Trail drivers who run 1/10 scale trucks over rock, roots and mud want a ready-built four-wheel-drive crawler chassis that takes their own body shells. It must creep up steep rock under control, then walk home at a useful pace. It must be able to hold its rear axle while the front pulls the truck round (dig), and winch itself free. All of this is worked from the transmitter, and loss of signal must stop the drive.

Owners already have 7.2 V stick packs and wheels with the common 12 mm hexagon drive, and both must fit. The bodies set the wheelbase and draw their lights' power from the chassis, which also carries lamps front and rear. The truck works in splashes, mud and grit, but isn't submerged. A wheel that jams at full throttle mustn't break the drive. Owners do their own repairs with small hand tools.

| Need | Target or limit |
|---|---|
| Volume | 5,000 a year |
| Factory cost | at most 140 euros, tools spread over 25,000 chassis |
| Length x width | at most 570 x 270 mm |
| Wheelbase | 313 mm |
| Tyre diameter, for the body's arches | at most 125 mm |
| Mass with battery, without body | at most 3.2 kg |
| Body carried | 5 N |
| Battery | 7.2 V, 134 x 46 x 24 mm |
| Climb at crawling pace, with body | 45 degrees |
| Top speed | crawling at most 5 km/h, travelling at least 6 km/h |
| Clearance, standing level | 30 mm under axles, 65 mm under belly |
| Height difference between the wheels of one axle | at least 35 mm |
| Steering | at least 40 degrees each way |
| Winch | 3.3 kg on 900 mm of line |

# The design

### What the climb asks of the drive

At the mass limit, the truck with its body weighs 3.7 kg, or 36 N. On a 45 degree slope, tyres of 55 mm radius need 36 x 0.707 x 0.055 = 1.4 N m in all.

A 550 brushed motor gives 0.06 N m continuously at about 10,000 rpm. I allow 60% efficiency.

| Option | Motor torque for the slope | Top speed | Result |
|---|---|---|---|
| One ratio, 28:1 | 0.083 N m | 7 km/h | overloads the motor |
| One ratio, 53:1 | 0.044 N m | 3.9 km/h | too slow |
| Both ratios | 0.044 N m in low | 3.9 and 7 km/h | chosen |

The gearbox gives 14.25 and 7.5. Axle gears of 8:30 in front and 8:32 behind make 53.4 and 57 overall in low, and 28.1 and 30 in high. The front wheels therefore run 7% faster. That keeps the front pulling on a climb and costs some tyre scrub.

### Motor lengthwise, battery crosswise

A motor across the frame needs 72.5 mm with its shaft, but the rails' flanges leave 69.6 mm. It also needs a bevel pair to turn the drive lengthwise. Laid lengthwise ahead of the gearbox, it needs only spur gears, and its weight sits just behind the front axle, where a climbing truck wants it.

Between the gearbox and the rear brace there are about 129 mm, too few for the 134 mm pack. Lengthwise, the pack would have to be threaded out under the brace for every charge. It lies across the frame instead, on the rails' rear slope, under one strap.

### Shifting and dig with the same dogs

Both speed pairs stay in mesh, and a dog ring on a hexagonal shaft picks one. A second ring either couples the rear output or locks it to the case. In its end position a ring overlaps its dogs by 2.2 mm; halfway it clears both sets by 0.5 mm, so it never holds two at once. Each ring has a micro servo with a C-spring in its horn, which waits while dogs meet tip to tip.

### What gives when a wheel jams

The stalled motor would put 0.25 x 4 = 1 N m on the input shaft. A slipper in the spur gear gives at 55 N x 0.35 x 2 faces x 7.8 mm = 0.3 N m. In low gear that is still 4.0 N m at the front spool, and one jammed wheel can take all of it.

The front joint's ball stands on a 3.6 mm neck: 16 x 4.0 / (π x 3.6³) gives 437 MPa in shear. The joint's 2 mm pin bends at about 1,400 MPa. Hence hardened and tempered 42CrMo4 shafts and hardened needle-roller pins. Straight ahead the margin is modest because a thicker neck would take away joint angle. At 46 degrees of lock the joint also bends the neck with up to 4.0 x tan 46° = 4.1 N m, or 900 MPa, and with the shear that passes the steel's yield of about 900 MPa. Before release the slipper must come down to about 0.2 N m, by moving the shaft's shoulder, on which its nut seats, so that the springs are pressed less: the climb needs only 0.044 x 4 = 0.18 N m.

### Clearance asks for solid axles and small ring gears

Independent arms let the middle of the truck sink as the wheels rise. A solid axle keeps its clearance. Ring gears of 30 and 32 teeth, module 1, fit a bowl of 19.5 mm radius, 35.5 mm above the ground. The lowest points are the kingpin screws' heads, at 33 mm.

The shocks stand 50.5 mm from the middle and move 13 mm up and 8 mm down. Crossed, they tilt an axle by 21/101, which is 41 mm between the wheels.

The lower links slide on rock. With 36 N on the middle of one, the 3 mm relief of its M4 stud sees 18 N x 18 mm / 2.65 mm³ = 122 MPa. An M3 stud would see about 226 MPa, near the yield of soft 303. The other links keep M3.

### Steering that ignores bumps

Four angled links could guide the front axle straight up, but a drag link from a frame-mounted servo would then steer at every bump. I use three links and a Panhard bar. Seen from the front, bar and drag link lie within 1 degree of parallel and swing together.

Even with the whole truck on the front wheels, scrubbing them takes 36 N x 26.5 mm = 0.95 N m. The servo gives 1 N m continuously, 1.08 N m at the kingpins, and 2.45 N m at its peak. The carriers stop the knuckles at 47.5 degrees, before the drive joints' 49.

### A ladder that survives landings

The rails are 1.2 mm stainless channels, 14 mm high, dropping from 109 to 81 mm between the axles. Five times the truck's weight at mid-wheelbase gives each rail about 7,000 N mm, or 100 MPa, half the yield of 304. A flat strip of the same height would be less than a tenth as stiff sideways. Moulded cross members sit between the rails and take most of the screws; three clinch nuts a rail serve where nothing lies behind.

### A winch from a servo

With a continuous-rotation servo, the winch needs no gearbox of its own. Its drum has a 13 mm core and takes nine turns a layer, so 900 mm of 0.8 mm line ends in the third layer. There, 1 N m / 8.5 mm = 118 N, against 32 N for 3.3 kg.

### Materials and processes at 5,000 a year

| Pieces | Material | Process and what it asks |
|---|---|---|
| Cross members, cases, axle housings, rims, bumpers, body posts | PA6-GF30 | injection moulding: draft, walls near 2 mm |
| Fenders | PP | injection moulding; bends in a roll-over |
| Receiver box; spur gear, forks | ABS; acetal | injection moulding |
| Rails, front skid | stainless 304 | stamped and bent |
| Links, shift rods | stainless 303 | turned bar |
| Drive shafts, cups | 42CrMo4 | turned, drilled or milled |
| Axle gears, motor and low pinions | 16MnCr5 | metal injection moulding, case-hardened |
| Other gearbox gears, dog rings | sintered steel | pressed along the axis |
| Shock bodies, drum | aluminium 6061-T6 | turned |
| Tyres | natural rubber | pressed round a core |
| Wheel hexes, hook | zinc | die casting |

The cost aim settles the axle gears: straight teeth come finished from a mould, while spiral teeth need cutting, or a costlier mould that turns them out. They will be noisier. The low pinion has only 1.5 mm between bore and tooth root, little for pressed powder, so it is metal-moulded too.

Motor, servos, bearings, controller, receiver, ball links and the assembled light board are bought.

### Leads

A 60 A controller covers the motor's 35 A stall. It feeds 6 V, up to 6 A, to receiver, servos and lamps, which draw 4.7 A with all servos stalled, leaving 1.3 A for the body's lamps. The winch has its own 7.2 V lead. Steering, motor, shift, dig and winch each have a receiver channel. Supply, body and lamp leads take three different plug series, so no lamp can be plugged in without a resistor. White lamps take about 3.2 V and red ones 2 V, and the bare 6 V would burn them. The light board therefore has 150 ohms for the white pair and 220 ohms for the red: (6 - 3.2) / 150 = 19 mA and (6 - 2) / 220 = 18 mA. If one lamp of a pair fails, the other still gets no more than the 20 mA usual for its kind. The front and rear leads have the same plug, though: swapped, the red pair gets (6 - 2) / 150 = 27 mA, which suits two lamps but is too much for one left alone. To cure that, the board still needs 220 ohms for both pairs. The body's contacts carry the full 6 V, so its lamps need resistors of their own. Hooks on the servo tray and rear deck hold the lamp leads.

### Assembly and repair

Axles, gearbox, shocks and wheels are built aside. Cross members go on the right rail, then the left rail closes the frame. The gearbox drops in on three screws from below; the front fenders' rear screws later tie its motor end to the rails. Axles, steering, fenders, electronics, bumpers and wheels follow. Each brace gets its two body posts, screwed from below, before it goes on the towers. A wheel comes off with one M4 nut, and its tyre is clamped by six screws, not glued.

### Check against the brief

| Target | Verdict |
|---|---|
| Cost | not costed yet, which must be done before tools are ordered; moulded gears, a brushed motor, and shocks, lower links and axle covers shared front and rear serve it |
| Size | met: 511 x 240 mm with the wheels straight, hook included |
| Wheelbase, tyres | met: 313 and 110 mm |
| Mass | met: 2.86 kg |
| Battery, 12 mm hexagon | met: the tray is 135.4 x 47 mm inside, the hexes 12 mm across flats; whether the packs have the drawn T-plug is to be asked of the buyer |
| Body | met: a bare shell seldom brings posts, so the braces carry four, 50 mm high, with holes every 5 mm. The owner drills the shell to suit; it sits on a foam washer between two clips, 11 to 41 mm above the braces. Even all 5 N across one post, 41 mm up, is 205 N mm / 9.4 mm³ = 22 MPa. Eight clips and four 3 mm washers belong in the box, but aren't in the model yet |
| 45 degree climb | motor torque met; grip to be tested |
| Speeds | high met: at least 6.9 km/h at 10,000 rpm. Low gives 3.9 there, but up to 5.1 at the 13,200 rpm that the motor's torques suggest without load: not shown, to be tested on level ground, and above 5 the motor must be a slower one |
| Clearance | belly met at the drawn ride height: 73 mm; spring setting to be tested. Axles: 33 mm on unloaded tyres; their squash is to be measured, and beyond 3 mm they need firmer foam |
| Wheel height difference | met: 41 mm |
| Steering | 46 degrees, met with the axle level; fully crossed at full lock, the raised tyre's shoulder rubs its spring by an estimated 2.5 mm. This stays open: the lock must come down toward 40 degrees or the shocks move inward |
| Winch | pull and line length met; holding without power to be tested |
| Jammed wheel | missed at full lock by the sum above until the slipper is reset; then to be tested: joint ball and its neck, cross pin and straight bevel teeth |
| Mud and splashes | to be tested: bearings are shielded, but the gear cases have no seals; if grit gets in, shafts and rods need them |
| Dig, high gear | to be tested |
| Signal loss | receiver failsafe stops the motor; to be tested |
| Lamps and body supply | met: lamps, leads and body contacts are in place, and the light board has a socket for each lead and a resistor for each pair of lamps |
| Repair with small hand tools | screws, nuts and clips hold the parts that wear; access to be tested |

design.py (build123d, millimetres) builds the pieces and their assembly, and ends with product, the parts list, where each made piece names the folder of its shop programs. Its other words: bodies: what moves as one, the first standing still; joins: how the copies of a body hold; joints: a tree, each at 0 in the pose drawn; stops: copies that meet at the end of a range; loops: pins that close a linkage; couples: gears, screws, belts and cables; rolls: how it runs on the floor; springs: their two ends; cables: drawn only; order: each copy with the way it comes from, and how far; show: about six seconds of the product at work; along: threaded on before the wire is fixed; carries: the load of its use; yearly: how many are made in a year; spec: the ratings, loads, sizes and flows of such a product; drives: what moves each axis; tools: tool points with their payload. Part 1 of 5:

FILE: design.py
"""1/10 scale 4x4 crawler chassis with two-speed gearbox, dig and winch.

x points to the rear, y to the truck's right, z up; the front axle stands at x = 0.
Pieces that the frame has once are drawn from that datum, the others from their own axis or seat.
"""
from contextlib import contextmanager
from functools import cache
from math import acos, atan2, cos, degrees, hypot, pi, radians, sin, sqrt, tan

from build123d import *


X, Y, Z = Vector(1, 0, 0), Vector(0, 1, 0), Vector(0, 0, 1)
LEFT, RIGHT = SIDES = (-1, 1)


def toward(centre, distance, angle):
    return centre[0] + distance * cos(radians(angle)), centre[1] + distance * sin(radians(angle))


# Mouldings and screws
DRAFT, WALL = 0.6, 2
SHUT_OFF = 4  # the lean of an edge along which the halves of a mould shut on each other
CORNER_R, RIB_R = WALL / 2, WALL / 4  # inside corners between walls, and at the roots of ribs and bosses
PILOT, CLEAR, BOSS_D, HEAD_D = 2.5, 3.2, 6.5, 6  # for M3 screws, which form their own thread in plastics
SMALL_PILOT, SMALL_CLEAR = 1.6, 2.2  # for M2
COVER_PILOT, COVER_CLEAR = 2.1, 2.7  # for M2.5
DEEP_PILOT = 2.6  # at the mouth of a pilot that has draft
SINK_D, SMALL_SINK_D = 6.8, 3.9
PITCH, CLINCH_D = {2: 0.4, 2.5: 0.45, 3: 0.5, 4: 0.7}, 4.2  # ISO coarse threads; the hole for an M3 self-clinching nut
FINE_PITCH, THREAD_LEAD = 0.75, 1.3  # the plain end ahead of a shock's fine threads
EDGE = 0.3  # lead-in on shafts and bores

# Wheels
WHEELBASE, TYRE_R, WHEEL_Y = 313, 55, 99.5
AXLE_Z, MIDDLE = TYRE_R, WHEELBASE / 2
TREAD_PITCHES, SIDEWALL_RIBS = 18, 54
BEAD_R, BEAD_IN, BEAD_OUT, BEAD_SQUEEZE = 25, 11, 14, 0.3  # 1.9 inch class beadlock
RING_R, RING_BORE_R, RING_T, RING_HOLES, RING_HOLE_R, RING_SCREWS = 28, 18.8, 2, 16, 23, 4
RIM_SPLIT, HUB_T, HUB_CAP_T, HUB_SCREWS, HUB_SCREW_R = 2.5, 4, 3, 6, 7.6
SPOKE_HOLES, SPOKE_HOLE_R = 8, 14
HEX_AF, HEX_T = 12, 7  # 12 mm wheel hex
HEX_Y = WHEEL_Y + RIM_SPLIT - HUB_T - HEX_T
PIN_D, PIN_L, PIN_SLIP_D = 2, 9.8, 2.05
PIN_Y, STUB_END = HEX_Y + 2.5, WHEEL_Y + 8

# Ladder frame
RAIL_Y, RAIL_T, RAIL_H, RAIL_W, RAIL_BEND_R = 39, 1.2, 14, 4.2, 30
RAIL_IN, RAIL_BREAK, TENON_H = RAIL_Y - RAIL_T, 0.2, 9
RAIL_HIGH, RAIL_LOW = 109, 81
RAIL_LINE = [(-68, RAIL_HIGH), (46, RAIL_HIGH), (99, RAIL_LOW), (212, RAIL_LOW), (264, RAIL_HIGH), (377, RAIL_HIGH)]
RAIL_SLOPES = {end: degrees(atan2(RAIL_HIGH - RAIL_LOW, RAIL_LINE[k + 1][0] - RAIL_LINE[k][0])) for end, k in (("front", 1), ("rear", 3))}
UPPER_FRAME_X, BLOCK_HOLES, BLOCK_T, PEG_D = 88.5, 20, 7, 3
STAY_X = UPPER_FRAME_X - BLOCK_HOLES * cos(radians(RAIL_SLOPES["front"]))  # where the gear cover's stays meet the rails
TRAY_PEG_X, DECK_PEG_X = -19, 300
MOUNT_X, MOUNT_PEG, MOUNT_POST = (-60, 369), 7, (-8, 22)
MOUNT_TOP, MOUNT_BOTTOM = 2, -7
TOWER_X, TOWER_T, TOWER_SCREWS, TOWER_SEAT = (1, 312), 3, (-6, 35), 142
BRACE_TOP, BRACE_SPAN, BRACE_SCREW_X, BRACE_HOLES, BODY_POST_Y = 154, 33.5, 6, 16, 46
POST_DEPTH, POST_H, POST_HOLES = 9, 50, range(8, 44, 5)  # in the brace and above it; the holes take the body's clips
FENDER_TOP, FENDER_T, FENDER_CREASE, FENDER_EDGE, FENDER_NOTCH_Y, FENDER_SLOT_Y, FENDER_SILL = 148, 1.8, 82, 92, 60, 80, 126.5
FENDER_SCREWS = {"front": (MOUNT_X[0], -32, STAY_X), "rear": (255, 329, MOUNT_X[1])}
SKID_X, SKID_BOTTOM, SKID_TOP, SKID_SCREW_X = (113, 200), 73, 75.5, 165
FLOOR_BOTTOM, FLOOR_TOP, FLANGE_T = 76, 78, 2.5
SLIDER_ARMS, SLIDER_SCREW_Y, SLIDER_TOP = (116, 197), 76, 93
BUMPER_FACE, BUMPER_TOP, LAMP_Y, LAMP_Z, LAMP_W = -102, 114, 36, 102, 10
LENS_SEAT, LENS_L, LAMP_BORE, LAMP_FLANGE_T, RETAINER_L, RETAINER_T = 3, 9, 5.2, 1, 10, 1.5  # for 5 mm LEDs
FAIRLEAD_Z, FAIRLEAD_SCREW_Y, FAIRLEAD_T, FAIRLEAD_L, FAIRLEAD_H, FAIRLEAD_SLOT = 100, 17, 3, 44, 10, (22, 4)
SKID_SHEET, SKID_HALF, SKID_KNEE, SKID_BEND, SKID_LEG = 1, 42, 90, 70, 26
REAR_BUMPER_X, TAIL_LAMP_X, TAIL_LAMP_Y, TAIL_LAMP_Z, TAIL_COVER_T, TAIL_SCREW_Y = 383, 391, 65.5, 100, 7, 7.5
BATTERY, BATTERY_ALONG, BATTERY_ABOVE, STRAP_Y, STRAP_W = (46, 134, 24), 18, 18, 4, 20  # six sub-C cells; placed from the foot of the rails' rear slope
TRAY_SCREWS = (12, 12 + BLOCK_HOLES)
BOX_AT, BOX_SIZE, BOX_POST = (173, 63), (32, 38, 34), (11.5, 14.5)
BOARD_W, BOARD_ENDS, BOARD_HOLE_Y, BOARD_DROP = 15, (-15, 16.5), 11.5, 5
BOARD_PORTS, PORT_H = {"supply": (-4.6, 6.6), "body": (4.5, 6.2), "front": (5, 13.6), "rear": (-5, 13.6)}, 7.6  # all beyond the receiver's row of plugs
SOCKET_FLOOR, SERVO_PLUG_L = 7, 14  # the receiver's sockets take standard three-pin servo plugs
PORT_PITCH = {"supply": 2.5, "body": 2, "front": 1.5, "rear": 1.5}  # JST EH, PH and ZH sockets, none of which takes another's plug
PORT_SIZE, PORT_FLOOR, PORT_RIM = {"supply": (3.8, 7.5), "body": (4.5, 5.9), "front": (3.5, 4.5), "rear": (3.5, 4.5)}, 1, 6
CONTACT_AT, AERIAL_AT = (-10.5, 0), (11, 6)
CONTROLLER_AT = (138, 63)

# Servos: standard size with 48 x 10 holes and a 25-tooth spline; micro size with holes 28 apart
SERVO, SERVO_HOLES, SERVO_OFFSET, SERVO_EAR, SPLINE_D, SPLINE_Z = (40, 20, 38), (48, 10), 10, (-11, -8.5), 5.9, (1.5, 5.5)
WINCH_AT, STEER_AT = Vector(-36, SERVO_OFFSET, 117), Vector(-14, -SERVO_OFFSET, 96.5)
SERVO_WINDOW, GROMMET = 20.8, (4, 3, 32.5)  # the lead's grommet: width, how far it stands out, and from the face
HORN_FROM, HORN_L, HORN_T, HORN_PAD = 2, 26, 5, 2
DRUM_D, DRUM_CORE, DRUM_L, LINE_D, LINE_HOLE = 19, 13, 15.5, 0.8, (3.4, 104.4)
MICRO, MICRO_HOLES, MICRO_OFFSET, MICRO_EAR, MICRO_SPLINE_D, MICRO_SPLINE_Z = (23, 12, 22), 28, 5.5, (-6, -4), 4.8, (3.5, 6.5)
MICRO_Y, MICRO_Z, MICRO_X = -43, 95, {"shift": 142, "dig": 175}

# Links and shocks; axle points are from the axle's centre, x toward the gearbox
BALL_D, BALL_W, EYE_D, EYE_W, SPACER_D, SPACER_L = 5.8, 7, 9, 4, 6, 7
ROD_ENDS = {3: (15, 7), 4: (18, 9.5)}  # by thread: from ball to mouth, and the stud inside
ROD_END_L, ROD_THREAD_L = ROD_ENDS[3]
EAR_T = 4.2
LOWER_AXLE, LOWER_FRAME_X, LOWER_FRAME_Y = Vector(13, 39.3, -9), 124, 27.8
UPPER_AXLE = {"front": Vector(14, -14, 24), "rear": Vector(8, (BALL_W + EAR_T) / 2, 25)}
BLOCK_Y = RAIL_IN - BLOCK_T
UPPER_FRAME_Y = BLOCK_Y - BALL_W / 2
PANHARD_FRAME, PANHARD_AXLE = Vector(-5.5, -29.3, 86), Vector(-6.5, 42, 27.4)  # nearly parallel to the drag link
SPACER_Y = RAIL_Y + TOWER_T - 1  # the floor of its seat in the tower
SHOCK_Y = SPACER_Y + SPACER_L + BALL_W / 2
SHOCK_AXLE, SHOCK_TOWER_X, SHOCK_TOP_Z = Vector(13.5, LOWER_AXLE.Y + BALL_W + EAR_T, 2), 18, 147
SHOCK_L = hypot(TOWER_X[0] + SHOCK_TOWER_X - SHOCK_AXLE.X, SHOCK_Y - SHOCK_AXLE.Y, SHOCK_TOP_Z - AXLE_Z - SHOCK_AXLE.Z)
BUMP, DROOP = 13, 8
SHOCK_D, SHOCK_BORE, SHOCK_BODY_L, SHOCK_BORE_L, SHOCK_THREAD_L, SHOCK_BODY_TOP = 12, 9.5, 44, 35.5, 19, 7.5
GLAND_D, GLAND_L, SEAL_D, SEAL_L, SEAL_CAP_L, SEAL_CAP_END = 8, 5, 5.5, 3.4, 6.7, 2
BLADDER_T, BLADDER_SQUEEZE, BLADDER_L = 1, 0.2, 7.5
COLLAR_D, COLLAR_T, COLLAR_Z, SHOCK_SHAFT_D, PISTON_T = 15.5, 3, 24, 3, 2.5
SPRING_D, SPRING_WIRE, SPRING_COILS, SPRING_FREE = 14.2, 0.9, 10.5, 68
SPRING_L = SHOCK_L - ROD_END_L - WALL - COLLAR_Z
PISTON_Z = SHOCK_L - ROD_END_L + ROD_THREAD_L - SHOCK_BODY_TOP - SHOCK_BORE_L + DROOP + 0.6  # up the shaft

# Axles
SMALL_BEARING, PINION_BEARING, LARGE_BEARING, BEARING_W = (5, 10), (5, 13), (10, 15), 4  # MR105, 695 and 6700
BEARING_PRESS, END_FLOAT = 0.04, 0.15  # every bearing is also shut in between its seat's shoulder and a hub, collar or wall
SMALL_SEAT, PINION_SEAT, LARGE_SEAT = (outside - BEARING_PRESS for _, outside in (SMALL_BEARING, PINION_BEARING, LARGE_BEARING))
SHAFT_D, COLLAR_BAR, FLAT, SLIP = 5, 6.5, 2, 0.03
PUMPKIN_Y = {"front": 8, "rear": 0}
PUMPKIN_R, TUBE_D, SPIGOT_D, SPIGOT_AF, SLEEVE_Y, SLEEVE_SCREW_Y, TUBE_END = 19.5, 13, 17, 12.6, 47.3, 51, 58
SPOOL_SEAT, COVER_SCREW, COVER_T = 10.5, (15, 13), 2.5
BEVEL_MODULE, PINION_TEETH, RING_TEETH, BEVEL_FACE, BEVEL_SHIFT = 1, 8, {"front": 30, "rear": 32}, 4.2, 0.5
RING_WEB, RING_SCREW_R, PINION_SEATS = (5, 8), 7.6, (17, 28)
KINGPIN_Y, KINGPIN_Z, CARRIER_EYE_T, ARM_L, ARM_Z = 73, 14.2, 5.2, 28, (18, 22)
LOCK_STOP = 47.5  # where the knuckle meets its carrier, just past the 46 degrees at which the servo ends
JOINT_BALL_D, JOINT_NECK_D, JOINT_MOUTH, JOINT_SWING, JOINT_SLOT, BARREL_D, BARREL_L = 7.6, 3.6, 2, 49, 2.2, 4, 6.2
CUP_D, CUP_CENTRE, CUP_SEAT, CUP_SCREW, PIN_RING = 11, 11.5, 7, 4, (9.5, 1)
SCREW_PIN, SCREW_PIN_HOLE = (4, 2.5), 2.6  # thread and pin of the screw through cup and shaft
SPLINE_SHAFT_D, SPLINE_FLAT, SPLINE_SHAFT_L, SLEEVE_START, SLEEVE_D, SLEEVE_L = 6, 2.5, 34, 12, 10, {"front": 49, "rear": 73}

# Gearbox: 14.25 in low and 7.5 in high; centres are (y, z)
MODULE, FACE_W, BACKLASH = 0.6, 7, 0.08
MOTOR_PAIR, LOW_PAIR, HIGH_PAIR, TRANSFER_PAIR = (14, 56), (16, 38), (24, 30), (28, 42)
MESH_ANGLES = {"motor": 243, "speeds": 262, "transfer": -16}
MOTOR_AT, MOTOR_D, MOTOR_L, MOTOR_FACE, MOTOR_SHAFT_D, MOTOR_SCREWS = (3, 129.5), 36, 57, 65, 3.175, 25  # 550 can
MOTOR_BOSS, MOTOR_SHAFT_L = (13, 4.5), 15.5
INPUT_AT = toward(MOTOR_AT, MODULE * sum(MOTOR_PAIR) / 2, MESH_ANGLES["motor"])
LAY_AT = toward(INPUT_AT, MODULE * sum(LOW_PAIR) / 2, MESH_ANGLES["speeds"])
OUTPUT_AT = toward(LAY_AT, MODULE * sum(TRANSFER_PAIR) / 2, MESH_ANGLES["transfer"])
FORK_REACH, FORK_ANGLE = 16, {"shift": 145, "dig": 112}
ROD_AT = {"shift": toward(LAY_AT, FORK_REACH, FORK_ANGLE["shift"]), "dig": toward(OUTPUT_AT, FORK_REACH, FORK_ANGLE["dig"])}
PLATE_T, COVER_FLOOR, SPUR_X, SPUR_W, SPUR_WEB = 2.5, 82.6, 75.8, 5, 2
# The slipper: 55 N on two pads (friction 0.35 at 7.8 mm) let the spur slip at 0.3 N m, which is 4 N m at the front wheels in low gear.
SLIPPER_D, SLIPPER_BORE, PAD_T, SLIPPER_T, DISC_SPRING, DISC_SPRINGS = 20, 10, 1, 1.5, (10, 5.2, 0.25, 0.35), 4  # DIN 2093 C 10, pressed from 0.55 to 0.35
PAD_X = SPUR_X + (SPUR_W - SPUR_WEB) / 2 - PAD_T, SPUR_X + (SPUR_W + SPUR_WEB) / 2
SLIPPER_X = PAD_X[0] - SLIPPER_T, PAD_X[1] + PAD_T
SLIPPER_NUT_X = SLIPPER_X[0] - DISC_SPRINGS * DISC_SPRING[3]  # the nut seats on this shoulder
PLATE_PEGS = [toward(MOTOR_AT, 16.5, angle) for angle in (20, 105)]
PLATE_SCREWS = [toward(MOTOR_AT, 23, 175), toward(MOTOR_AT, 23, -10), toward(INPUT_AT, 22, 260)]
CASE_FRONT, CASE_WALL_X, CASE_SPLIT, CASE_FLANGE = 100, 102.5, 134, 3
LONG_BOSSES = [toward(INPUT_AT, 12.3, angle) for angle in (16, 85, 155)]
SHORT_BOSSES = [toward(LAY_AT, 16.6, 285), toward(OUTPUT_AT, 17.6, 35)]
DOWELS = [toward(LAY_AT, 16.6, 205), toward(OUTPUT_AT, 17.6, 65)]
FEET = {"front": [(117, 1)], "rear": [(141, -16), (148, 25)]}
DOG_GAP, DOG_H, DOG_R, DOG_ARC, WINDOW_ARC, DOGS = 12, 2.5, (5.3, 7.3), 36, 72, 3
DOG_RING_D, DOG_RING_W, DOG_GROOVE_D, DOG_GROOVE_W, DOG_HEX, DOG_THROW = 21, 6, 18, 2, 6, 5.4
HIGH_X = CASE_WALL_X + 1.5
LOW_X = HIGH_X + FACE_W + DOG_GAP
TRANSFER_X = CASE_SPLIT + 0.5
LOCK_X = TRANSFER_X + FACE_W + DOG_GAP
FORK_X = {"shift": LOW_X - DOG_GAP / 2 + DOG_THROW / 2, "dig": LOCK_X - DOG_GAP / 2 - DOG_THROW / 2}  # in low gear, rear axle driven
ROD_D, ROD_FLAT, ROD_NOSE, FORK_HUB, ARM_FROM, ARM_T, ARM_HUB = 4, 1.4, 22, 4.6, 24.5, 3.5, 8
SNOUT_L = 2 * BEARING_W + 2


def rail_z(x):
    """Height of the rail's middle line."""
    (x0, z0), (x1, z1) = next(pair for pair in zip(RAIL_LINE, RAIL_LINE[1:]) if x <= pair[1][0])
    return z0 + (z1 - z0) * (x - x0) / (x1 - x0)


TRAY_SCREW_X = [toward(RAIL_LINE[3], along, RAIL_SLOPES["rear"])[0] for along in TRAY_SCREWS]
LOWER_X = {"front": LOWER_FRAME_X, "rear": WHEELBASE - LOWER_FRAME_X}
UPPER_X = {"front": UPPER_FRAME_X, "rear": TRAY_SCREW_X[0]}
TOWER_SCREW_X = {"front": [TOWER_X[0] + x for x in TOWER_SCREWS], "rear": [TOWER_X[1] - x for x in TOWER_SCREWS]}
RAIL_NUTS = TOWER_SCREW_X["front"][1], TRAY_SCREW_X[1], FENDER_SCREWS["rear"][0]  # where no cross member takes the screw
RAIL_HOLES = [(x, rail_z(x), CLINCH_D if x in RAIL_NUTS else CLEAR) for x in sorted({
    MOUNT_X[0] + MOUNT_PEG, MOUNT_X[1] - MOUNT_PEG, SKID_SCREW_X, *TRAY_SCREW_X, *LOWER_X.values(), UPPER_FRAME_X,
    TRAY_PEG_X, DECK_PEG_X, (UPPER_FRAME_X + STAY_X) / 2, sum(TRAY_SCREW_X) / 2,
    *FENDER_SCREWS["front"], *FENDER_SCREWS["rear"], *TOWER_SCREW_X["front"], *TOWER_SCREW_X["rear"]})]
AXLE_PLACE = {"front": Pos(0, 0, AXLE_Z), "rear": Pos(WHEELBASE, 0, AXLE_Z) * Rot(0, 0, 180)}
INWARD = {"front": X, "rear": -X}


def on_axle(end, point, side=1):
    """A point of an axle in the truck; side mirrors it to the truck's left or right."""
    return Vector(AXLE_PLACE[end].position.X + INWARD[end].X * point.X, side * point.Y, AXLE_Z + point.Z)


TIE_BALL, DRAG_BALL = Vector(-ARM_L, KINGPIN_Y, ARM_Z[0] - BALL_W / 2), Vector(-ARM_L, KINGPIN_Y, ARM_Z[1] + BALL_W / 2)
HORN_BALL = STEER_AT - X * HORN_L - Z * (HORN_FROM + HORN_T + HORN_PAD + BALL_W / 2)
LINK_ENDS = {
    "lower": (Vector(LOWER_FRAME_X, LOWER_FRAME_Y, RAIL_LOW), on_axle("front", LOWER_AXLE)),
    "front upper": (Vector(UPPER_X["front"], -UPPER_FRAME_Y, rail_z(UPPER_X["front"])), on_axle("front", UPPER_AXLE["front"])),
    "rear upper": (Vector(UPPER_X["rear"], UPPER_FRAME_Y, rail_z(UPPER_X["rear"])), on_axle("rear", UPPER_AXLE["rear"])),
    "Panhard": (PANHARD_FRAME, on_axle("front", PANHARD_AXLE)),
    "drag": (HORN_BALL, on_axle("front", DRAG_BALL)),
    "tie": (on_axle("front", TIE_BALL, LEFT), on_axle("front", TIE_BALL, RIGHT)),
}
STEERING_ENDS = [-51.4, 50.4]  # the servo's end points for full lock
LINK_D = {"lower": 5, "front upper": 5, "rear upper": 5, "Panhard": 4, "drag": 4, "tie": 4}
LINK_STUD = {name: 4 if name == "lower" else 3 for name in LINK_D}  # the lower links slide over rocks


# ---------------------------------------------------------------- sketches and features

def outline(*points, r=0):
    """A polygon; a point's third value, or else r, rounds its corner."""
    with BuildSketch() as sketch:
        Polygon(*[p[:2] for p in points], align=None)
        for p in points:
            if radius := p[2] if len(p) > 2 else r:
                fillet(sketch.vertices().sort_by_distance((*p[:2], 0))[0], radius)
    return sketch.sketch


def both_sides(*points):
    """The points, and back along their mirror image across the first coordinate's axis."""
    return [*points, *[(p[0], -p[1], *p[2:]) for p in points[::-1] if p[1]]]


def left_and_right(*points):
    return [*points, *[(-p[0], *p[1:]) for p in points[::-1] if p[0]]]


def rect(u0, u1, v0, v1, r=0):
    return outline((u0, v0), (u1, v0), (u1, v1), (u0, v1), r=r)


def square(size):
    return rect(-size / 2, size / 2, -size / 2, size / 2)


def disc(d, *centres):
    with BuildSketch() as sketch:
        with Locations(*centres or [(0, 0)]):
            Circle(d / 2)
    return sketch.sketch


def strap(a, d_a, b, d_b):
    """Two discs and what lies between their tangents."""
    way = degrees(atan2(b[1] - a[1], b[0] - a[0]))
    flare = degrees(acos((d_a - d_b) / 2 / hypot(b[0] - a[0], b[1] - a[1])))
    with BuildSketch() as sketch:
        with BuildLine():
            first = ThreePointArc(*[toward(a, d_a / 2, way + turn) for turn in (flare, 180, -flare)])
            second = ThreePointArc(*[toward(b, d_b / 2, way + turn) for turn in (-flare, 0, flare)])
            Line(first @ 1, second @ 0)
            Line(second @ 1, first @ 0)
        make_face()
    return sketch.sketch


def on_circle(count, radius, start=0):
    return [toward((0, 0), radius, start + 360 * k / count) for k in range(count)]


def hexagon(across_flats, corner=30):
    return outline(*on_circle(6, across_flats / sqrt(3), corner))


def d_section(d, flat):
    with BuildSketch() as sketch:
        Circle(d / 2)
        with Locations((flat + d / 2, 0)):
            Rectangle(d, d, mode=Mode.SUBTRACT)
    return sketch.sketch


def spline_points(d, teeth=25, depth=0.25):
    return [toward((0, 0), d / 2 - depth * (k % 2), 180 * k / teeth) for k in range(2 * teeth)]


def sectors(r0, r1, arc, middles=range(0, 360, 360 // DOGS)):
    """Parts of a ring; without middles, the dogs of a clutch or their windows."""
    with BuildSketch() as sketch:
        for middle in middles:
            with BuildLine():
                inner = ThreePointArc(*[toward((0, 0), r0, middle + arc * k / 2) for k in (-1, 0, 1)])
                outer = ThreePointArc(*[toward((0, 0), r1, middle + arc * k / 2) for k in (1, 0, -1)])
                Line(inner @ 1, outer @ 0)
                Line(outer @ 1, inner @ 0)
            make_face()
    return sketch.sketch


def flank(pitch_r, thickness, root_r, tip_r):
    """A 20 degree involute as (radius, half the tooth's angle): at the root, and three points up to the tip."""
    base_r = pitch_r * cos(radians(20))
    involute = lambda r: tan(acos(base_r / r)) - acos(base_r / r)
    half = lambda r: degrees(thickness / 2 / pitch_r + involute(pitch_r) - involute(max(r, base_r)))
    foot = max(root_r, base_r)
    return [(r, half(r)) for r in (root_r, foot, foot + 0.4 * (tip_r - foot), tip_r)]


def spur_teeth(teeth):
    pitch_r = MODULE * teeth / 2
    root, foot, middle, tip = flank(pitch_r, MODULE * pi / 2 - BACKLASH, pitch_r - 1.25 * MODULE, pitch_r + MODULE)
    edges = []
    for k in range(teeth):
        at = lambda point, side, step=0: toward((0, 0), point[0], 360 * (k + step) / teeth + side * point[1])
        for side in SIDES:
            edges.append(Edge.make_three_point_arc(at(foot, side), at(middle, side), at(tip, side)))
            if foot[0] > root[0]:
                edges.append(Edge.make_line(at(root, side), at(foot, side)))
        edges += [Edge.make_line(at(tip, -1), at(tip, 1)), Edge.make_line(at(root, 1), at(root, -1, 1))]
    with BuildSketch() as sketch:
        make_face(edges)
    return sketch.sketch


def prism(sketch, axis, start, end, draft=0):
    """The sketch, drawn in the two other coordinates, from start to end along an axis; it narrows by draft."""
    way = {"x": X, "y": Y, "z": Z}[axis]
    plane = Plane(way * start, *{"x": (Y, X), "y": (X, -Y), "z": (X, Z)}[axis])
    way = way if end > start else -way
    solids = [Solid.extrude(face, way * abs(end - start)) for face in (plane * sketch).faces()]
    if draft:
        solids = [s.draft([f for f in s.faces() if abs(f.normal_at().dot(way)) < 0.01], Plane(plane.origin, z_dir=way), draft) for s in solids]
    return Compound(solids)


def pad(sketch, axis, start, end, draft=DRAFT, mode=Mode.ADD):
    add(prism(sketch, axis, start, end, draft).solids(), mode=mode)


def pocket(sketch, axis, start, end, draft=DRAFT):
    pad(sketch, axis, start, end, draft, Mode.SUBTRACT)


def recess(sketch, axis, start, end, draft=DRAFT, r=CORNER_R):
    """A pocket whose walls run into its floor with a round."""
    for core in prism(sketch, axis, start, end, draft).solids():
        add(core.fillet(r, edges_at(core, axis, end)), mode=Mode.SUBTRACT)


def edges_at(shape, axis, level):
    return shape.edges().filter_by(lambda edge: all(abs(tuple(edge @ t)["xyz".index(axis)] - level) < 0.001 for t in (0, 0.3, 1)))


def round_roots(builder, axis, level, r=CORNER_R):
    """Rounds the corners in which walls, ribs and bosses stand on the face at this level."""
    fillet(edges_at(builder, axis, level).filter_by(lambda edge: edge.is_interior), r)


def cored(d, centres, axis, mouth, end):
    """Deep holes, with the least draft."""
    pocket(disc(d, *centres), axis, mouth, end, 0.5)


def block(sketch, axis, start, end):
    pad(sketch, axis, start, end, 0)


def cut(sketch, axis, start, end):
    pocket(sketch, axis, start, end, 0)


def trim(sketch, axis, start=-500, end=500, draft=0):
    pad(sketch, axis, start, end, draft, Mode.INTERSECT)


def pad_both(sketch, axis, parting, low, high):
    """Drafted both ways from the parting."""
    pad(sketch, axis, parting, low)
    pad(sketch, axis, parting, high)


def countersink(at, out, d):
    add(Solid.make_cone(d / 2, 0, d / 2, Plane(at, z_dir=-out)), mode=Mode.SUBTRACT)


def stepped(*steps, start=0, edge=EDGE):
    """A shaft's outline as (radius, z) from (diameter, where it ends), with both ends chamfered."""
    points, z = [], start
    for d, end in steps:
        points += [(d / 2, z), (d / 2, end)]
        z = end
    (r0, z0), (r1, z1) = points[0], points[-1]
    return [(r0 - edge, z0), (r0, z0 + edge), *points[1:-1], (r1, z1 - edge), (r1 - edge, z1)]


def turned(profile, mode=Mode.ADD, on=Plane.XY):
    """Revolves (radius, z) points about the z of a plane; a third value is the radius of an arc that bulges up to that point."""
    points = [(0, profile[0][1]), *profile, (0, profile[-1][1])]
    with BuildSketch() as section:
        with BuildLine():
            for a, b in zip(points, points[1:] + points[:1]):
                if len(b) > 2:
                    RadiusArc(a[:2], b[:2], -b[2])
                elif a[:2] != b:
                    Line(a[:2], b)
        make_face()
    revolve(Plane(on.origin, x_dir=on.x_dir, z_dir=-on.y_dir) * section.sketch, Axis(on.origin, on.z_dir), mode=mode)


def drilled(d, start, end, point=0, lead=0):
    """A hole along z from start, with a lead-in and the drill's point."""
    way = 1 if end > start else -1
    mouth = [(d / 2 + lead, start), (d / 2, start + way * lead)] if lead else [(d / 2, start)]
    tip = [(0, end + way * d / 2 / tan(radians(point / 2)))] if point else []
    turned([*mouth, (d / 2, end), *tip], Mode.SUBTRACT)


def bearing_seat(centre, mouth, floor, d=SMALL_SEAT):
    """Along x, with a lead-in."""
    lead = EDGE if floor > mouth else -EDGE
    turned([(d / 2 + EDGE, mouth), (d / 2, mouth + lead), (d / 2, floor)], Mode.SUBTRACT, Plane((0, *centre), x_dir=Y, z_dir=X))


def peg(at, way, length, d=PEG_D):
    turned([(d / 2, 0), (d / 2, length - EDGE), (d / 2 - EDGE, length)], on=Plane(at, z_dir=way))


def grooves(*cuts):
    for d, z0, z1 in cuts:
        with BuildSketch() as ring:
            Circle(d / 2 + 5)
            Circle(d / 2, mode=Mode.SUBTRACT)
        cut(ring.sketch, "z", z0, z1)


def flats(*cuts):
    for height, z0, z1 in cuts:
        cut(rect(height, height + 5, -5, 5), "z", z0, z1)


def mirrored(part):
    with BuildPart() as other:
        add(part)
        mirror(about=Plane.XZ, mode=Mode.REPLACE)
    return other.part


# ---------------------------------------------------------------- frame

def rail_bar(inset, more=0):
    """The rail's channel as a solid bar, made smaller by inset, and longer and deeper by more."""
    half, radius, start, mouth = RAIL_H / 2 - inset, 2 * RAIL_T - inset, RAIL_LINE[0][0] - more, RAIL_Y - RAIL_W - more
    with BuildPart() as bar:
        with BuildLine(Plane.XZ) as line:
            FilletPolyline((start, RAIL_HIGH), *RAIL_LINE[1:-1], (RAIL_LINE[-1][0] + more, RAIL_HIGH), radius=RAIL_BEND_R)
        section = outline((mouth, -half), (RAIL_Y - inset, -half, radius), (RAIL_Y - inset, half, radius), (mouth, half))
        sweep(Plane((start, 0, RAIL_HIGH), x_dir=Y, z_dir=X) * section, line.line)
    return bar.part


def make_rail_right():
    with BuildPart() as rail:
        add(rail_bar(0))
        add(rail_bar(RAIL_T), mode=Mode.SUBTRACT)
        lips = edges_at(rail, "y", RAIL_Y - RAIL_W)
        ends = [edge for x, _ in (RAIL_LINE[0], RAIL_LINE[-1]) for edge in edges_at(rail, "x", x) if edge not in lips]
        chamfer(lips + ends, RAIL_BREAK)  # the cut edges are broken
        for x, z, d in RAIL_HOLES:
            cut(disc(d, (x, z)), "y", RAIL_IN, RAIL_Y)
    return rail.part


def make_rail_left():
    return mirrored(make_rail_right())


def rail_tenons(x0, x1, z, screws, peg_x):
    """The end walls of a cross member, which lie in the rails' channels, with a peg for the rail and a boss behind each screw."""
    for side in SIDES:
        peg((peg_x, side * (RAIL_IN - 1), z), side * Y, RAIL_T + 0.8)
        pad_both(rect(x0, x1, side * (RAIL_IN - 2.4), side * RAIL_IN), "z", z, z - TENON_H / 2, z + TENON_H / 2)
        block(disc(BOSS_D, *[(x, z) for x in screws]), "y", side * (RAIL_IN - 10.5), side * (RAIL_IN - 1))
        cut(disc(PILOT, *[(x, z) for x in screws]), "y", side * (RAIL_IN - 9), side * RAIL_Y)


def make_bumper_mount():
    posts = [(MOUNT_POST[0], side * MOUNT_POST[1]) for side in SIDES]
    with BuildPart() as mount:
        block(square(2 * RAIL_Y), "z", -1.25, 1.25)
        pad(rect(-1, 10, -26, 26, 1.5), "z", 1.25, 11, 2)
        round_roots(mount, "z", 1.25)
        trim(outline(*both_sides((-11.5, 26), (-7, RAIL_IN - 1), (10, RAIL_IN - 1))), "z")
        recess(rect(1, 8, -24, 24, 1.5), "z", -1.25, 9, 1.5)
        pad_both(disc(BOSS_D, *posts), "z", 0, MOUNT_BOTTOM, MOUNT_TOP)
        for x, y in posts:
            pad(rect(x, 0.8, y - 1, y + 1), "z", -1.25, MOUNT_BOTTOM + 1)
            pad_both(rect(x - 10, x, y - 2, y + 2, 1), "z", 0, -1.25, MOUNT_TOP - 0.13)  # props the bumper against the winch
        rail_tenons(-7, 10, 0, [0], MOUNT_PEG)
        cut(disc(PILOT, *posts), "z", MOUNT_BOTTOM, MOUNT_TOP)
    return mount.part


BLOCK_NUT_ROOM = (6.6, 1.7)


def make_rail_block():
    """Lies on the rail's web and spreads the load of an upper link or a stay; from the link's bolt, x up the rail's slope."""
    far = (BLOCK_HOLES, 0)
    with BuildPart() as spreader:
        pad(strap((0, 0), TENON_H, far, TENON_H), "z", 0, BLOCK_T)
        pocket(rect(3.8, BLOCK_HOLES - 5, -2.4, 2.4, 1), "z", BLOCK_T, WALL, 1)
        peg((BLOCK_HOLES / 2, 0, 0), -Z, RAIL_T - 0.1, CLEAR + 0.04)
        cut(disc(CLEAR, (0, 0), far), "z", 0, BLOCK_T)
        cut(disc(BLOCK_NUT_ROOM[0], far), "z", 0, BLOCK_NUT_ROOM[1])
    return spreader.part


def servo_holes(at):
    return [(at.X + dx * SERVO_HOLES[1] / 2, side * SERVO_HOLES[0] / 2) for dx in SIDES for side in SIDES]


def servo_window():
    """For both servos, with a notch that lets the steering servo's grommet and lead pass."""
    front, rear, notch, end = WINCH_AT.X - 10.5, STEER_AT.X + 10.5, GROMMET[0] / 2 + 0.4, -SERVO_WINDOW - GROMMET[1] - 2
    plan = outline((front, -SERVO_WINDOW), (STEER_AT.X - notch, -SERVO_WINDOW), (STEER_AT.X - notch, end), (STEER_AT.X + notch, end), (STEER_AT.X + notch, -SERVO_WINDOW),
                   (rear, -SERVO_WINDOW), (rear, SERVO_WINDOW), (front, SERVO_WINDOW))
    return prism(plan, "z", WINCH_AT.Z - SERVO_EAR[1], STEER_AT.Z - SERVO_EAR[0], 0.5).solid()


GUARD_BOTTOM, GUARD_R = WINCH_AT.Z - HORN_FROM - DRUM_L - 0.2, DRUM_D / 2 + 2.1


def drum_guard(top):
    """Keeps slack line on the drum, and is the bearing of its lower flange"""
    x, y, _ = WINCH_AT
    pad(outline((x - 13, y - GUARD_R, 8), (x + GUARD_R, y - GUARD_R, GUARD_R - 0.5), (x + GUARD_R, y + GUARD_R, GUARD_R - 0.5), (x - 13, y + GUARD_R, 8)), "z", top, GUARD_BOTTOM)
    pad(disc(2 * GUARD_R - 0.4, (x, y)), "z", top, RAIL_HIGH)
    pocket(disc(DRUM_D + 0.4, (x, y)), "z", RAIL_HIGH, GUARD_BOTTOM, 0.5)
    cut(disc(5, LINE_HOLE), "x", x - 14, x)


LEAD_HOOKS = {"front": Vector(-18.5, 31, STEER_AT.Z - SERVO_EAR[0] + 3), "rear": Vector(298, 29, RAIL_HIGH + 1)}


def hook_window(at):
    """What the core forms under a lead's hook."""
    return prism(rect(at.X - 2.6, at.X + 2.6, at.Y - 2.2, at.Y + 1.1), "z", at.Z - 3, at.Z + 2.4)


def lead_hook(at):
    block(rect(at.X - 2.5, at.X + 2.5, at.Y - 2, at.Y + 2.6), "z", at.Z, at.Z + 3.8)
    add(hook_window(at).solid(), mode=Mode.SUBTRACT)


def make_servo_tray():
    front, rear, lining = WINCH_AT.X - 13, STEER_AT.X + 16.5, WINCH_AT.Y + GUARD_R + 1.1
    winch_seat, steer_seat = WINCH_AT.Z - SERVO_EAR[1], STEER_AT.Z - SERVO_EAR[0]
    lug_x, (_, lug_y, lug_z) = PANHARD_FRAME.X + BALL_W / 2, PANHARD_FRAME
    with BuildPart() as tray:
        block(rect(front, rear, 1 - RAIL_IN, RAIL_IN - 1), "z", steer_seat, steer_seat + 3)
        pad(rect(front, WINCH_AT.X + 11.5, -29.5, 29.5, 1.5), "z", steer_seat + 3, winch_seat)
        pocket(rect(front + WALL, WINCH_AT.X + 9.5, -27.5, 27.5), "z", steer_seat, winch_seat - WALL)
        for x, y in servo_holes(WINCH_AT):
            pad(rect(x - 2.8, x + 2.8, 0.88 * y, 1.19 * y, 1), "z", winch_seat - 1, winch_seat - 8)
        pad(disc(BOSS_D, *servo_holes(STEER_AT)), "z", steer_seat + 3, steer_seat + 8)
        pad(rect(lug_x - 0.2, lug_x + EAR_T + 0.2, lug_y - 4.3, lug_y + 7), "z", steer_seat, lug_z - 4.5, 0.5)
        cut(outline((lug_y + 7.5, 104), (lug_y + 2, lug_z - 5), (lug_y + 7.5, lug_z - 5)), "x", lug_x - 1, rear + 1)
        rail_tenons(front, rear, RAIL_HIGH, [FENDER_SCREWS["front"][1], TOWER_SCREW_X["front"][0]], TRAY_PEG_X)
        lead_hook(LEAD_HOOKS["front"])
        pad(rect(front + 1, WINCH_AT.X + 10.5, -lining, lining), "z", winch_seat - 1, steer_seat, 0.5)  # walls line the winch's window and carry the drum's guard
        add(servo_window(), mode=Mode.SUBTRACT)
        drum_guard(steer_seat)
        cored(DEEP_PILOT, servo_holes(WINCH_AT), "z", winch_seat, winch_seat - 8)
        cored(DEEP_PILOT, servo_holes(STEER_AT), "z", steer_seat, steer_seat + 8)
        cut(disc(CLEAR, (lug_y, lug_z)), "x", lug_x - 1, rear + 1)
    return tray.part


def make_rear_deck():
    front, rear, half = 272.5, 338, RAIL_IN - 1
    with BuildPart() as deck:
        block(rect(front, rear, -half, half), "z", RAIL_HIGH - 1, RAIL_HIGH + 1)
        for a, b in [((front + 1, -32), (front + 1, 32)), ((rear - 1, -32), (rear - 1, 32)), ((front + 6, -25), (rear - 6, 25)), ((front + 6, 25), (rear - 6, -25))]:
            pad(strap(a, 1.6, b, 1.6), "z", RAIL_HIGH + 1, RAIL_HIGH + 4.5, 2)
        rail_tenons(front, rear, RAIL_HIGH, [*TOWER_SCREW_X["rear"], FENDER_SCREWS["rear"][1]], DECK_PEG_X)
        lead_hook(LEAD_HOOKS["rear"])
        cut(outline((front + 5, -19), (front + 24, 0), (front + 5, 19), r=2), "z", RAIL_HIGH - 1, RAIL_HIGH + 1)
        cut(outline((rear - 5, -19), (rear - 24, 0), (rear - 5, 19), r=2), "z", RAIL_HIGH - 1, RAIL_HIGH + 1)
    return deck.part


SKID_PARTING = RAIL_LOW - TENON_H / 2 + 0.3


def make_skid_plate():
    inner, outer, top = LOWER_FRAME_Y - BALL_W / 2, LOWER_FRAME_Y + BALL_W / 2, RAIL_LOW + TENON_H / 2
    section = left_and_right((32.5, SKID_BOTTOM), (33.5, SKID_TOP), (36.5, SKID_TOP), (RAIL_IN, SKID_PARTING), (RAIL_IN - 0.1, top), (35.4, top), (35.3, 78), (outer - 0.3, 78), (outer - 1.3, SKID_TOP))
    with BuildPart() as skid:
        block(outline(*section), "x", *SKID_X)
        for side in SIDES:
            for x, edge in zip(LOWER_X.values(), SKID_X):
                cut(rect(edge, x + (6 if x < MIDDLE else -6), side * inner, side * outer), "z", SKID_BOTTOM, top)
                cut(rect(edge, x + (-3.7 if x < MIDDLE else 3.7), side * (inner - 1.5), side * (outer + 2)), "z", SKID_BOTTOM, top)
                pad(rect(x - 3.6, x + 3.6, side * (inner - 3.7), side * inner), "z", SKID_TOP, top - 0.5)
            for x in (*LOWER_X.values(), SKID_SCREW_X):
                pad(rect(x - 3.6, x + 3.6, side * outer, side * 36), "z", 78, top)
            cut(disc(PILOT, *[(x, RAIL_LOW) for x in LOWER_X.values()]), "y", side * (inner - EAR_T - 1), side * RAIL_Y)
            cut(disc(PILOT, (SKID_SCREW_X, RAIL_LOW)), "y", side * LOWER_FRAME_Y, side * RAIL_Y)
        cut(rect(123, 158, -8.5, 20.5, 1.5), "z", SKID_BOTTOM, SKID_TOP)  # the transfer case stands in this window
        cut(rect(190, 205, 1, 18, 3), "z", SKID_BOTTOM, SKID_TOP)  # room for the rear shaft
        for foot in FEET["front"] + FEET["rear"]:
            cut(disc(CLEAR, foot), "z", SKID_BOTTOM, SKID_TOP)
            countersink((*foot, SKID_BOTTOM), -Z, SINK_D)
    return skid.part


def make_shock_tower_a():
    """Front right and rear left; x from the middle of its brace."""
    top, rim = SHOCK_TOP_Z + 4.5, RAIL_HIGH + RAIL_H / 2 + 0.5
    posts = [(side * BRACE_SCREW_X, RAIL_Y) for side in SIDES]
    with BuildPart() as tower:
        block(outline((-13, 102.5, 2), (43, 102.5, 2), (43, rim), (27, top, 4), (13, top, 1), (13, TOWER_SEAT), (-10.5, TOWER_SEAT), (-13, rim)), "y", RAIL_Y, RAIL_Y + TOWER_T)
        pad(outline((43, rim), (27, top, 4), (13, top, 1), (13, top - 2), (25.6, top - 2, 2), (40.7, rim)), "y", RAIL_Y, RAIL_Y - 4, 1)
        pad(disc(BOSS_D, (SHOCK_TOWER_X, SHOCK_TOP_Z)), "y", RAIL_Y, RAIL_Y - 4)
        block(disc(BOSS_D, *posts), "z", TOWER_SEAT - 9, TOWER_SEAT)
        cut(disc(PILOT, *posts), "z", TOWER_SEAT - 7.5, TOWER_SEAT)
        cut(disc(PILOT, (SHOCK_TOWER_X, SHOCK_TOP_Z)), "y", RAIL_Y - 4, RAIL_Y + TOWER_T)
        cut(disc(SPACER_D + 0.1, (SHOCK_TOWER_X, SHOCK_TOP_Z)), "y", SPACER_Y, RAIL_Y + TOWER_T)
        for room, floor in ((rect(8, 25, 95, 117.5, 3), 1.2), (rect(13, 25.5, 110, 128.5, 3), 2.2)):  # for spring and collar
            pocket(room, "y", RAIL_Y + TOWER_T, RAIL_Y + floor, 20)
        spare = [(17, 141 - 5 * k) for k in range(5)] + [(23.5 + 1.2 * k, 140 - 5 * k) for k in range(5)]
        cut(disc(PILOT, *spare), "y", RAIL_Y, RAIL_Y + TOWER_T)
        cut(disc(CLEAR, *[(x, RAIL_HIGH) for x in TOWER_SCREWS]), "y", RAIL_Y, RAIL_Y + TOWER_T)
        cut(outline((3, 118), (12, 118), (12, 137), r=1), "y", RAIL_Y, RAIL_Y + TOWER_T)
    return tower.part


def make_shock_tower_b():
    return mirrored(make_shock_tower_a())


def make_top_brace():
    """From the middle of its top."""
    seat, plate = TOWER_SEAT - BRACE_TOP, -5.5
    with BuildPart() as brace:
        pad(outline(*both_sides((-10.8, 33.3), (-20, 21, 4)), *both_sides((10.8, -33.3), (20, -21, 4))), "z", plate, 0, 1)
        for side in SIDES:
            pad(outline((-11, side * 32.8), (11, side * 32.8), (11, side * 55, 1.5), (-11, side * 55, 1.5)), "z", seat, 0, 1)
            pocket(rect(-12, 12, side * 30, side * BRACE_SPAN), "z", seat, plate, SHUT_OFF)
            pocket(rect(-9, 9, side * 35.2, side * 53), "z", seat, -WALL, 1)
            pocket(outline((-9, side * 32), (-15, side * 21), (15, side * 21), (9, side * 32)), "z", plate, -2.5, 1)
            pad(strap((0, side * BODY_POST_Y), 10.5, (0, side * 51.5), 6.4), "z", -1, seat)
            pad(disc(8.6, (BRACE_SCREW_X, side * RAIL_Y)), "z", -1, seat)
            pad(rect(-10, 2.1 - BRACE_SCREW_X, side * RAIL_Y - 2.1, side * RAIL_Y + 2.1, 0.5), "z", -1, seat)
            block(disc(PILOT - 0.1, (-BRACE_SCREW_X, side * RAIL_Y)), "z", seat, seat - 2.5)
            pocket(disc(7.5, (0, side * BODY_POST_Y)), "z", 0, -POST_DEPTH)
            pocket(rect(-1.6, 1.6, side * BODY_POST_Y, side * 56), "z", 0, -POST_DEPTH)  # for the post's key
            pocket(disc(HEAD_D + 0.2, (BRACE_SCREW_X, side * RAIL_Y)), "z", 0, seat + 3)
            cut(disc(CLEAR, (BRACE_SCREW_X, side * RAIL_Y), (0, side * BODY_POST_Y)), "z", seat, 0)
            pocket(rect(-9, 3, side * 23, side * 31, 2), "z", 0, -1)
        for turn in range(0, 360, 90):
            window = [toward((0, 0), r, turn + angle) for r, angle in ((5.5, -25), (18, -39), (18.5, -13), (18.5, 13), (18, 39), (5.5, 25))]
            pocket(outline(*[(*p, r) for p, r in zip(window, (1, 2, 12, 12, 2, 1))]), "z", 0, plate, 1)
        cut(disc(4, (0, 0)), "z", plate, 0)
        cut(disc(PILOT, *on_circle(4, BRACE_HOLES * sqrt(2), 45)), "z", plate, 0)
    return brace.part


def make_body_post():
    """From its seat in the brace; its key points along y. A flute on either side keeps its walls thin."""
    top = POST_DEPTH + POST_H
    with BuildPart() as post:
        turned([(3.55, 0), (3.55, POST_DEPTH), (3, POST_DEPTH), (3, top - 1), (2, top)])
        pad_both(rect(0, 5, 0.5, POST_DEPTH - 0.5), "x", 0, -1.3, 1.3)
        for side in SIDES:
            pocket(rect(-1.2, 1.2, POST_DEPTH + 1, top - 3), "x", side * 4, side)
        cut(disc(1.6, *[(0, POST_DEPTH + z) for z in POST_HOLES]), "x", -2, 2)
        cored(DEEP_PILOT, [(0, 0)], "z", 0, 8)
    return post.part


def fender(arch, keep, wall, notch, skirt_l, axle_x, screws):
    """The right one. arch: its top seen from the side; keep: what is left of the arch; wall: its inner wall; notch: the x between which tower and shock pass; a skirt lines its front."""
    with BuildSketch() as inside:
        add(outline(*arch))
        offset(amount=-FENDER_T)
    with BuildPart() as panel:
        pad(rect(-100, 400, RAIL_Y - 0.3, RAIL_Y + WALL + 0.35), "z", FENDER_TOP, RAIL_HIGH - 12, 0.5)
        trim(wall, "y")
        trim(outline(*arch), "y")
    with BuildPart() as skirt:
        x, y = notch[0] - 0.05, FENDER_NOTCH_Y + 0.05
        plan = outline((x, RAIL_Y + 1), (x, y, 4), (x + skirt_l, y), (x + skirt_l, y + FENDER_T), (x - FENDER_T, y + FENDER_T, 4 + FENDER_T), (x - FENDER_T, RAIL_Y + 1))
        pad(plan, "z", FENDER_TOP, 128, 0.5)
        trim(Pos(0, -0.5) * outline(*arch), "y")
    with BuildPart() as shell:
        block(outline(*arch), "y", RAIL_Y + 1, FENDER_CREASE)
        pad(outline(*arch), "y", FENDER_CREASE, FENDER_EDGE, 20)
        cut(inside.sketch, "y", RAIL_Y, FENDER_CREASE)
        pocket(inside.sketch, "y", FENDER_CREASE, FENDER_EDGE, 20)
        trim(keep, "y")
        trim(rect(-100, 400, 0, FENDER_EDGE), "z", FENDER_TOP, RAIL_LOW, 0.5)
        pocket(rect(*notch, RAIL_Y - 9, FENDER_NOTCH_Y, 4), "z", FENDER_TOP, FENDER_SILL, 0.5)
        add(panel.part)
        add(skirt.part)
        cut(rect(axle_x - 8, axle_x + 8, FENDER_SLOT_Y - 3.5, FENDER_SLOT_Y + 1.5), "z", 140, FENDER_TOP)
        cut(disc(PILOT, *[(axle_x + 12 * side, FENDER_SLOT_Y - 1) for side in SIDES]), "z", 140, FENDER_TOP)
        cut(disc(CLEAR, *[(x, rail_z(x)) for x in screws]), "y", RAIL_Y - 1, RAIL_Y + 3)
    return shell.part


FENDER_ARCH = {"front": [(-74, 106), (-36, FENDER_TOP, 30), (43, FENDER_TOP, 22), (60, 127, 25), (70, 85), (-74, 85)],
               "rear": [(215, 100), (246, 109, 6), (272, FENDER_TOP, 26), (358, FENDER_TOP, 18), (373, 131, 20), (376, 80), (215, 80)]}
FENDER_NOTCH = {"front": (-37, 34), "rear": (268, 325.5)}
SILL_EDGE = [(FENDER_NOTCH["front"][0] + (FENDER_TOP - z) * tan(radians(SHUT_OFF)), z) for z in (FENDER_SILL, FENDER_TOP)]  # the front wall leans into the notch
FENDER_PANEL = {"front": [(-52, 105), (-37, 106), (-37, 112), (-52, 118)], "rear": [(336, 109), (362, 109), (362, 117), (336, 117)]}


def fender_panel(end, out=RAIL_Y + 3):
    """Sunk in the inner wall, between its screws."""
    return prism(outline(*FENDER_PANEL[end], r=1), "y", RAIL_Y + WALL - 0.5, out).solid()


@cache
def make_front_fender_right():
    keep = outline((-60, 135), (-45, 120), (40, 120), (54, 106), (72, 108), (72, 160), (-60, 160))
    with BuildSketch() as wall:
        add(outline((-65, 104, 2), (-53, 101.5), (-14.5, 104), (-14, FENDER_SILL), *SILL_EDGE, (-54, FENDER_TOP), (-55.5, 114, 2), (-65, 113, 2)))
        add(outline((45.5, 102), (58, 97), (66, 97), (66, 150), (44.5, 150)))
    with BuildPart() as tab:
        pad(rect(60, 78, RAIL_Y - 0.07, RAIL_Y + WALL + 0.1), "z", 108, 89, 0.5)
        trim(outline((62.5, 97), (74, 89.5, 2), (76, 100, 2), (62, 108)), "y")
    with BuildPart() as guard:
        add(fender(FENDER_ARCH["front"], keep, wall.sketch, FENDER_NOTCH["front"], 46, 0, FENDER_SCREWS["front"][:2]))
        add(tab.part)
        add(fender_panel("front"), mode=Mode.SUBTRACT)
        cut(disc(CLEAR, (FENDER_SCREWS["front"][2], rail_z(FENDER_SCREWS["front"][2]))), "y", RAIL_Y - 1, RAIL_Y + 3)
    return guard.part


def make_front_fender_left():
    return mirrored(make_front_fender_right())


@cache
def make_rear_fender_right():
    keep = outline((228, 95), (300, 95), (360, 113.5), (380, 113.5), (380, 160), (228, 160))
    with BuildSketch() as wall:
        add(outline((247.5, 97), (256, 98), (267.2, 104), (267.8, 150), (246.5, 150)))
        add(outline((326.3, 103), (373.6, 103), (374.4, 150), (325.7, 150)))
    with BuildPart() as guard:
        add(fender(FENDER_ARCH["rear"], keep, wall.sketch, FENDER_NOTCH["rear"], 12, WHEELBASE, FENDER_SCREWS["rear"]))
        cut(rect(220, 246, RAIL_Y - 1, 72), "z", 90, 120)  # room for the battery tray
        add(fender_panel("rear"), mode=Mode.SUBTRACT)
    return guard.part


def make_rear_fender_left():
    return mirrored(make_rear_fender_right())

def floor_plate(side):
    screws = [(x, RAIL_LOW) for x in (*LOWER_X.values(), SKID_SCREW_X)]
    plan = [(106, RAIL_Y), (207, RAIL_Y), (207, 85, 3), (110, 85, 3), (106, 70)]
    block(outline(*[(p[0], side * p[1], *p[2:]) for p in plan]), "z", FLOOR_BOTTOM, FLOOR_TOP)
    pad(rect(106, 207, side * RAIL_Y, side * (RAIL_Y + FLANGE_T)), "z", FLOOR_TOP, 87, 0.5)
    for x in (107, 206):
        block(outline((side * 40, FLOOR_TOP), (side * 68, FLOOR_TOP), (side * 68, 79), (side * 40, 85)), "x", x - 1, x + 1)
    cut(disc(CLEAR, *screws), "y", side * RAIL_IN, side * (RAIL_Y + FLANGE_T))
    cut(disc(CLEAR, *[(x, side * SLIDER_SCREW_Y) for x in SLIDER_ARMS]), "z", FLOOR_BOTTOM, FLOOR_TOP)


def micro_holes(name):
    return [MICRO_X[name] - MICRO_OFFSET + side * MICRO_HOLES / 2 for side in SIDES]


def make_floor_plate_left():
    face, holes = MICRO_Y + MICRO_EAR[0], micro_holes("shift") + micro_holes("dig")
    with BuildPart() as floor:
        floor_plate(LEFT)
        pad(rect(holes[0] - 2.5, holes[-1] + 2.5, face - 4, face + 0.15), "z", FLOOR_TOP, MICRO_Z + 5, 0.5)
        for x in MICRO_X.values():
            pocket(rect(x - MICRO_OFFSET - 11.8, x - MICRO_OFFSET + 11.8, face - 5, face + 1), "z", MICRO_Z + 5, MICRO_Z - MICRO[1] / 2 - 0.1, 0.5)
        cut(disc(SMALL_PILOT, *[(x, MICRO_Z) for x in holes]), "y", face - 5, face + 1)
        cut(disc(HEAD_D - 0.1, (LOWER_X["front"], RAIL_LOW), (SKID_SCREW_X, RAIL_LOW)), "y", face - 5, face + 1)  # for the driver
    return floor.part


BOX_POSTS = [(side * BOX_POST[0], side * BOX_POST[1]) for side in SIDES]


def make_floor_plate_right():
    with BuildPart() as floor:
        floor_plate(RIGHT)
        cut(disc(CLEAR, *[(BOX_AT[0] + x, BOX_AT[1] + y) for x, y in BOX_POSTS]), "z", FLOOR_BOTTOM, FLOOR_TOP)
    return floor.part


SLIDER_TIP = [(78, FLOOR_TOP), (72, 90)]  # its slanted underside


@cache
def make_slider_right():
    step = FLOOR_TOP + 2.5
    section = outline((86, FLOOR_TOP), (86.3, SLIDER_TOP, 1), (91, SLIDER_TOP, 1), (93, 87), (93.2, 86), (95, step, CORNER_R), (103.5, step), (104, FLOOR_TOP))
    with BuildPart() as slider:
        block(section, "x", 70, 235)
        trim(outline(SLIDER_TIP[0], (233, FLOOR_TOP), (232, SLIDER_TOP), (78.5, SLIDER_TOP)), "y")
        block(outline(*SLIDER_TIP, (SLIDER_TIP[1][0], SLIDER_TOP), (80, SLIDER_TOP), (80, FLOOR_TOP)), "y", 86.5, 90.8)
        for x in SLIDER_ARMS:
            for side in SIDES:
                pad(rect(x + side * 2.3, x + side * 3.8, 72, 92.5), "z", SLIDER_TOP - 5, SLIDER_TOP + 0.6, 1)
        recess(rect(80.5, 230, 88, 91.5, 1.65), "z", FLOOR_TOP, SLIDER_TOP - 2.5, 3, 0.9)
        for x in (79, 180, 224.5):
            block(outline((93, step), (103, step), (95.5, 86.5), (93, 86.5)), "x", x, x + 7)
            recess(rect(x + 2, x + 5, 89.5, 97, 1.2), "z", FLOOR_TOP, 82.5, 2)
        for x in SLIDER_ARMS:
            pad(rect(x - 4.2, x + 4.2, 57, 87.5, 1.5), "z", FLOOR_TOP, SLIDER_TOP - 2.5, 1)
            recess(strap((x, 61.5), 4.4, (x, 83), 4.4), "z", SLIDER_TOP - 2.5, FLOOR_TOP + 2.5, 1)
            pad(disc(BOSS_D, (x, SLIDER_SCREW_Y)), "z", FLOOR_TOP, FLOOR_TOP + 8)
            cut(disc(PILOT, (x, SLIDER_SCREW_Y)), "z", FLOOR_TOP, FLOOR_TOP + 8)
        with BuildSketch() as tread:
            with Locations(*[(x, 100) for x in [*range(89, 179, 3), *range(190, 223, 3)]]):
                Rectangle(1.4, 3.4, rotation=25)
        block(tread.sketch, "z", step, step + 0.5)
    return slider.part


def make_slider_left():
    return mirrored(make_slider_right())


def make_battery_tray():
    """From the middle of the battery's underside; x up the rails' slope."""
    x, y = BATTERY[0] / 2 + 0.5, BATTERY[1] / 2 + 0.7
    holes = [(along - BATTERY_ALONG, -BATTERY_ABOVE) for along in TRAY_SCREWS]
    plan = rect(-x - WALL, x + WALL, -y - WALL, y + WALL, 2)
    with BuildPart() as tray:
        block(square(3 * y), "z", -WALL, 0)
        for side in SIDES:
            pad(rect(holes[0][0] - 4.5, holes[1][0] + 4.5, side * (RAIL_Y - 0.13), side * (RAIL_Y + FLANGE_T + 0.13)), "z", -WALL, -BATTERY_ABOVE - 4.5, 0.5)
            pad(rect(-x, 10, side * y, side * (y + WALL)), "z", -WALL, -12, 0.5)
        round_roots(tray, "z", -WALL)
        trim(plan, "z")
        pad(plan, "z", 0, 6, 1)
        recess(rect(-x - 0.1, x + 0.1, -y - 0.1, y + 0.1, 1.3), "z", 6, 0, 1)
        for side in SIDES:
            cut(outline((-19, 6), (-15, 1.5), (x + 3, 1.5), (x + 3, 6)), "y", side * (y - 1.5), side * (y + 3))
            cut(disc(CLEAR, *holes), "y", side * RAIL_IN, side * (RAIL_Y + 3))
            cut(outline((-x - 1, -WALL - 1), (-12, -12.5), (-x - 1, -12.5)), "y", side * (y - 1), side * (y + 3))
            cut(rect(side * (x - 1.5), side * (x + 3), STRAP_Y - STRAP_W / 2 - 1, STRAP_Y + STRAP_W / 2 + 1), "z", -WALL, 6)
    return tray.part


HOOP = [Vector(-94, -59, BUMPER_TOP - 2), Vector(-105, -37, 128), Vector(-105, 37, 128), Vector(-94, 59, BUMPER_TOP - 2)]
BUMPER_BACK, BUMPER_FOOT, BUMPER_LIP = -64, 92, BUMPER_TOP - 5
BUMPER_CORNER_R = 1.4  # inside, half of its wall
BUMPER_EDGE = both_sides((BUMPER_BACK + 2, 97), (BUMPER_BACK, 97), (-68, 72), (-73, 50), (-76, 30), (BUMPER_BACK, 27), (BUMPER_BACK, 0.01))
BUMPER_RECESS = [(BUMPER_BACK + 1, BUMPER_FOOT - 3), (-84, BUMPER_FOOT - 1), (-76, BUMPER_LIP - 1), (BUMPER_BACK + 1, BUMPER_LIP - 1)]
GRILLE = [(69, 96), (81, 96), (91, 105.5), (91, 108), (69, 108)]  # the sunk panel round the mesh
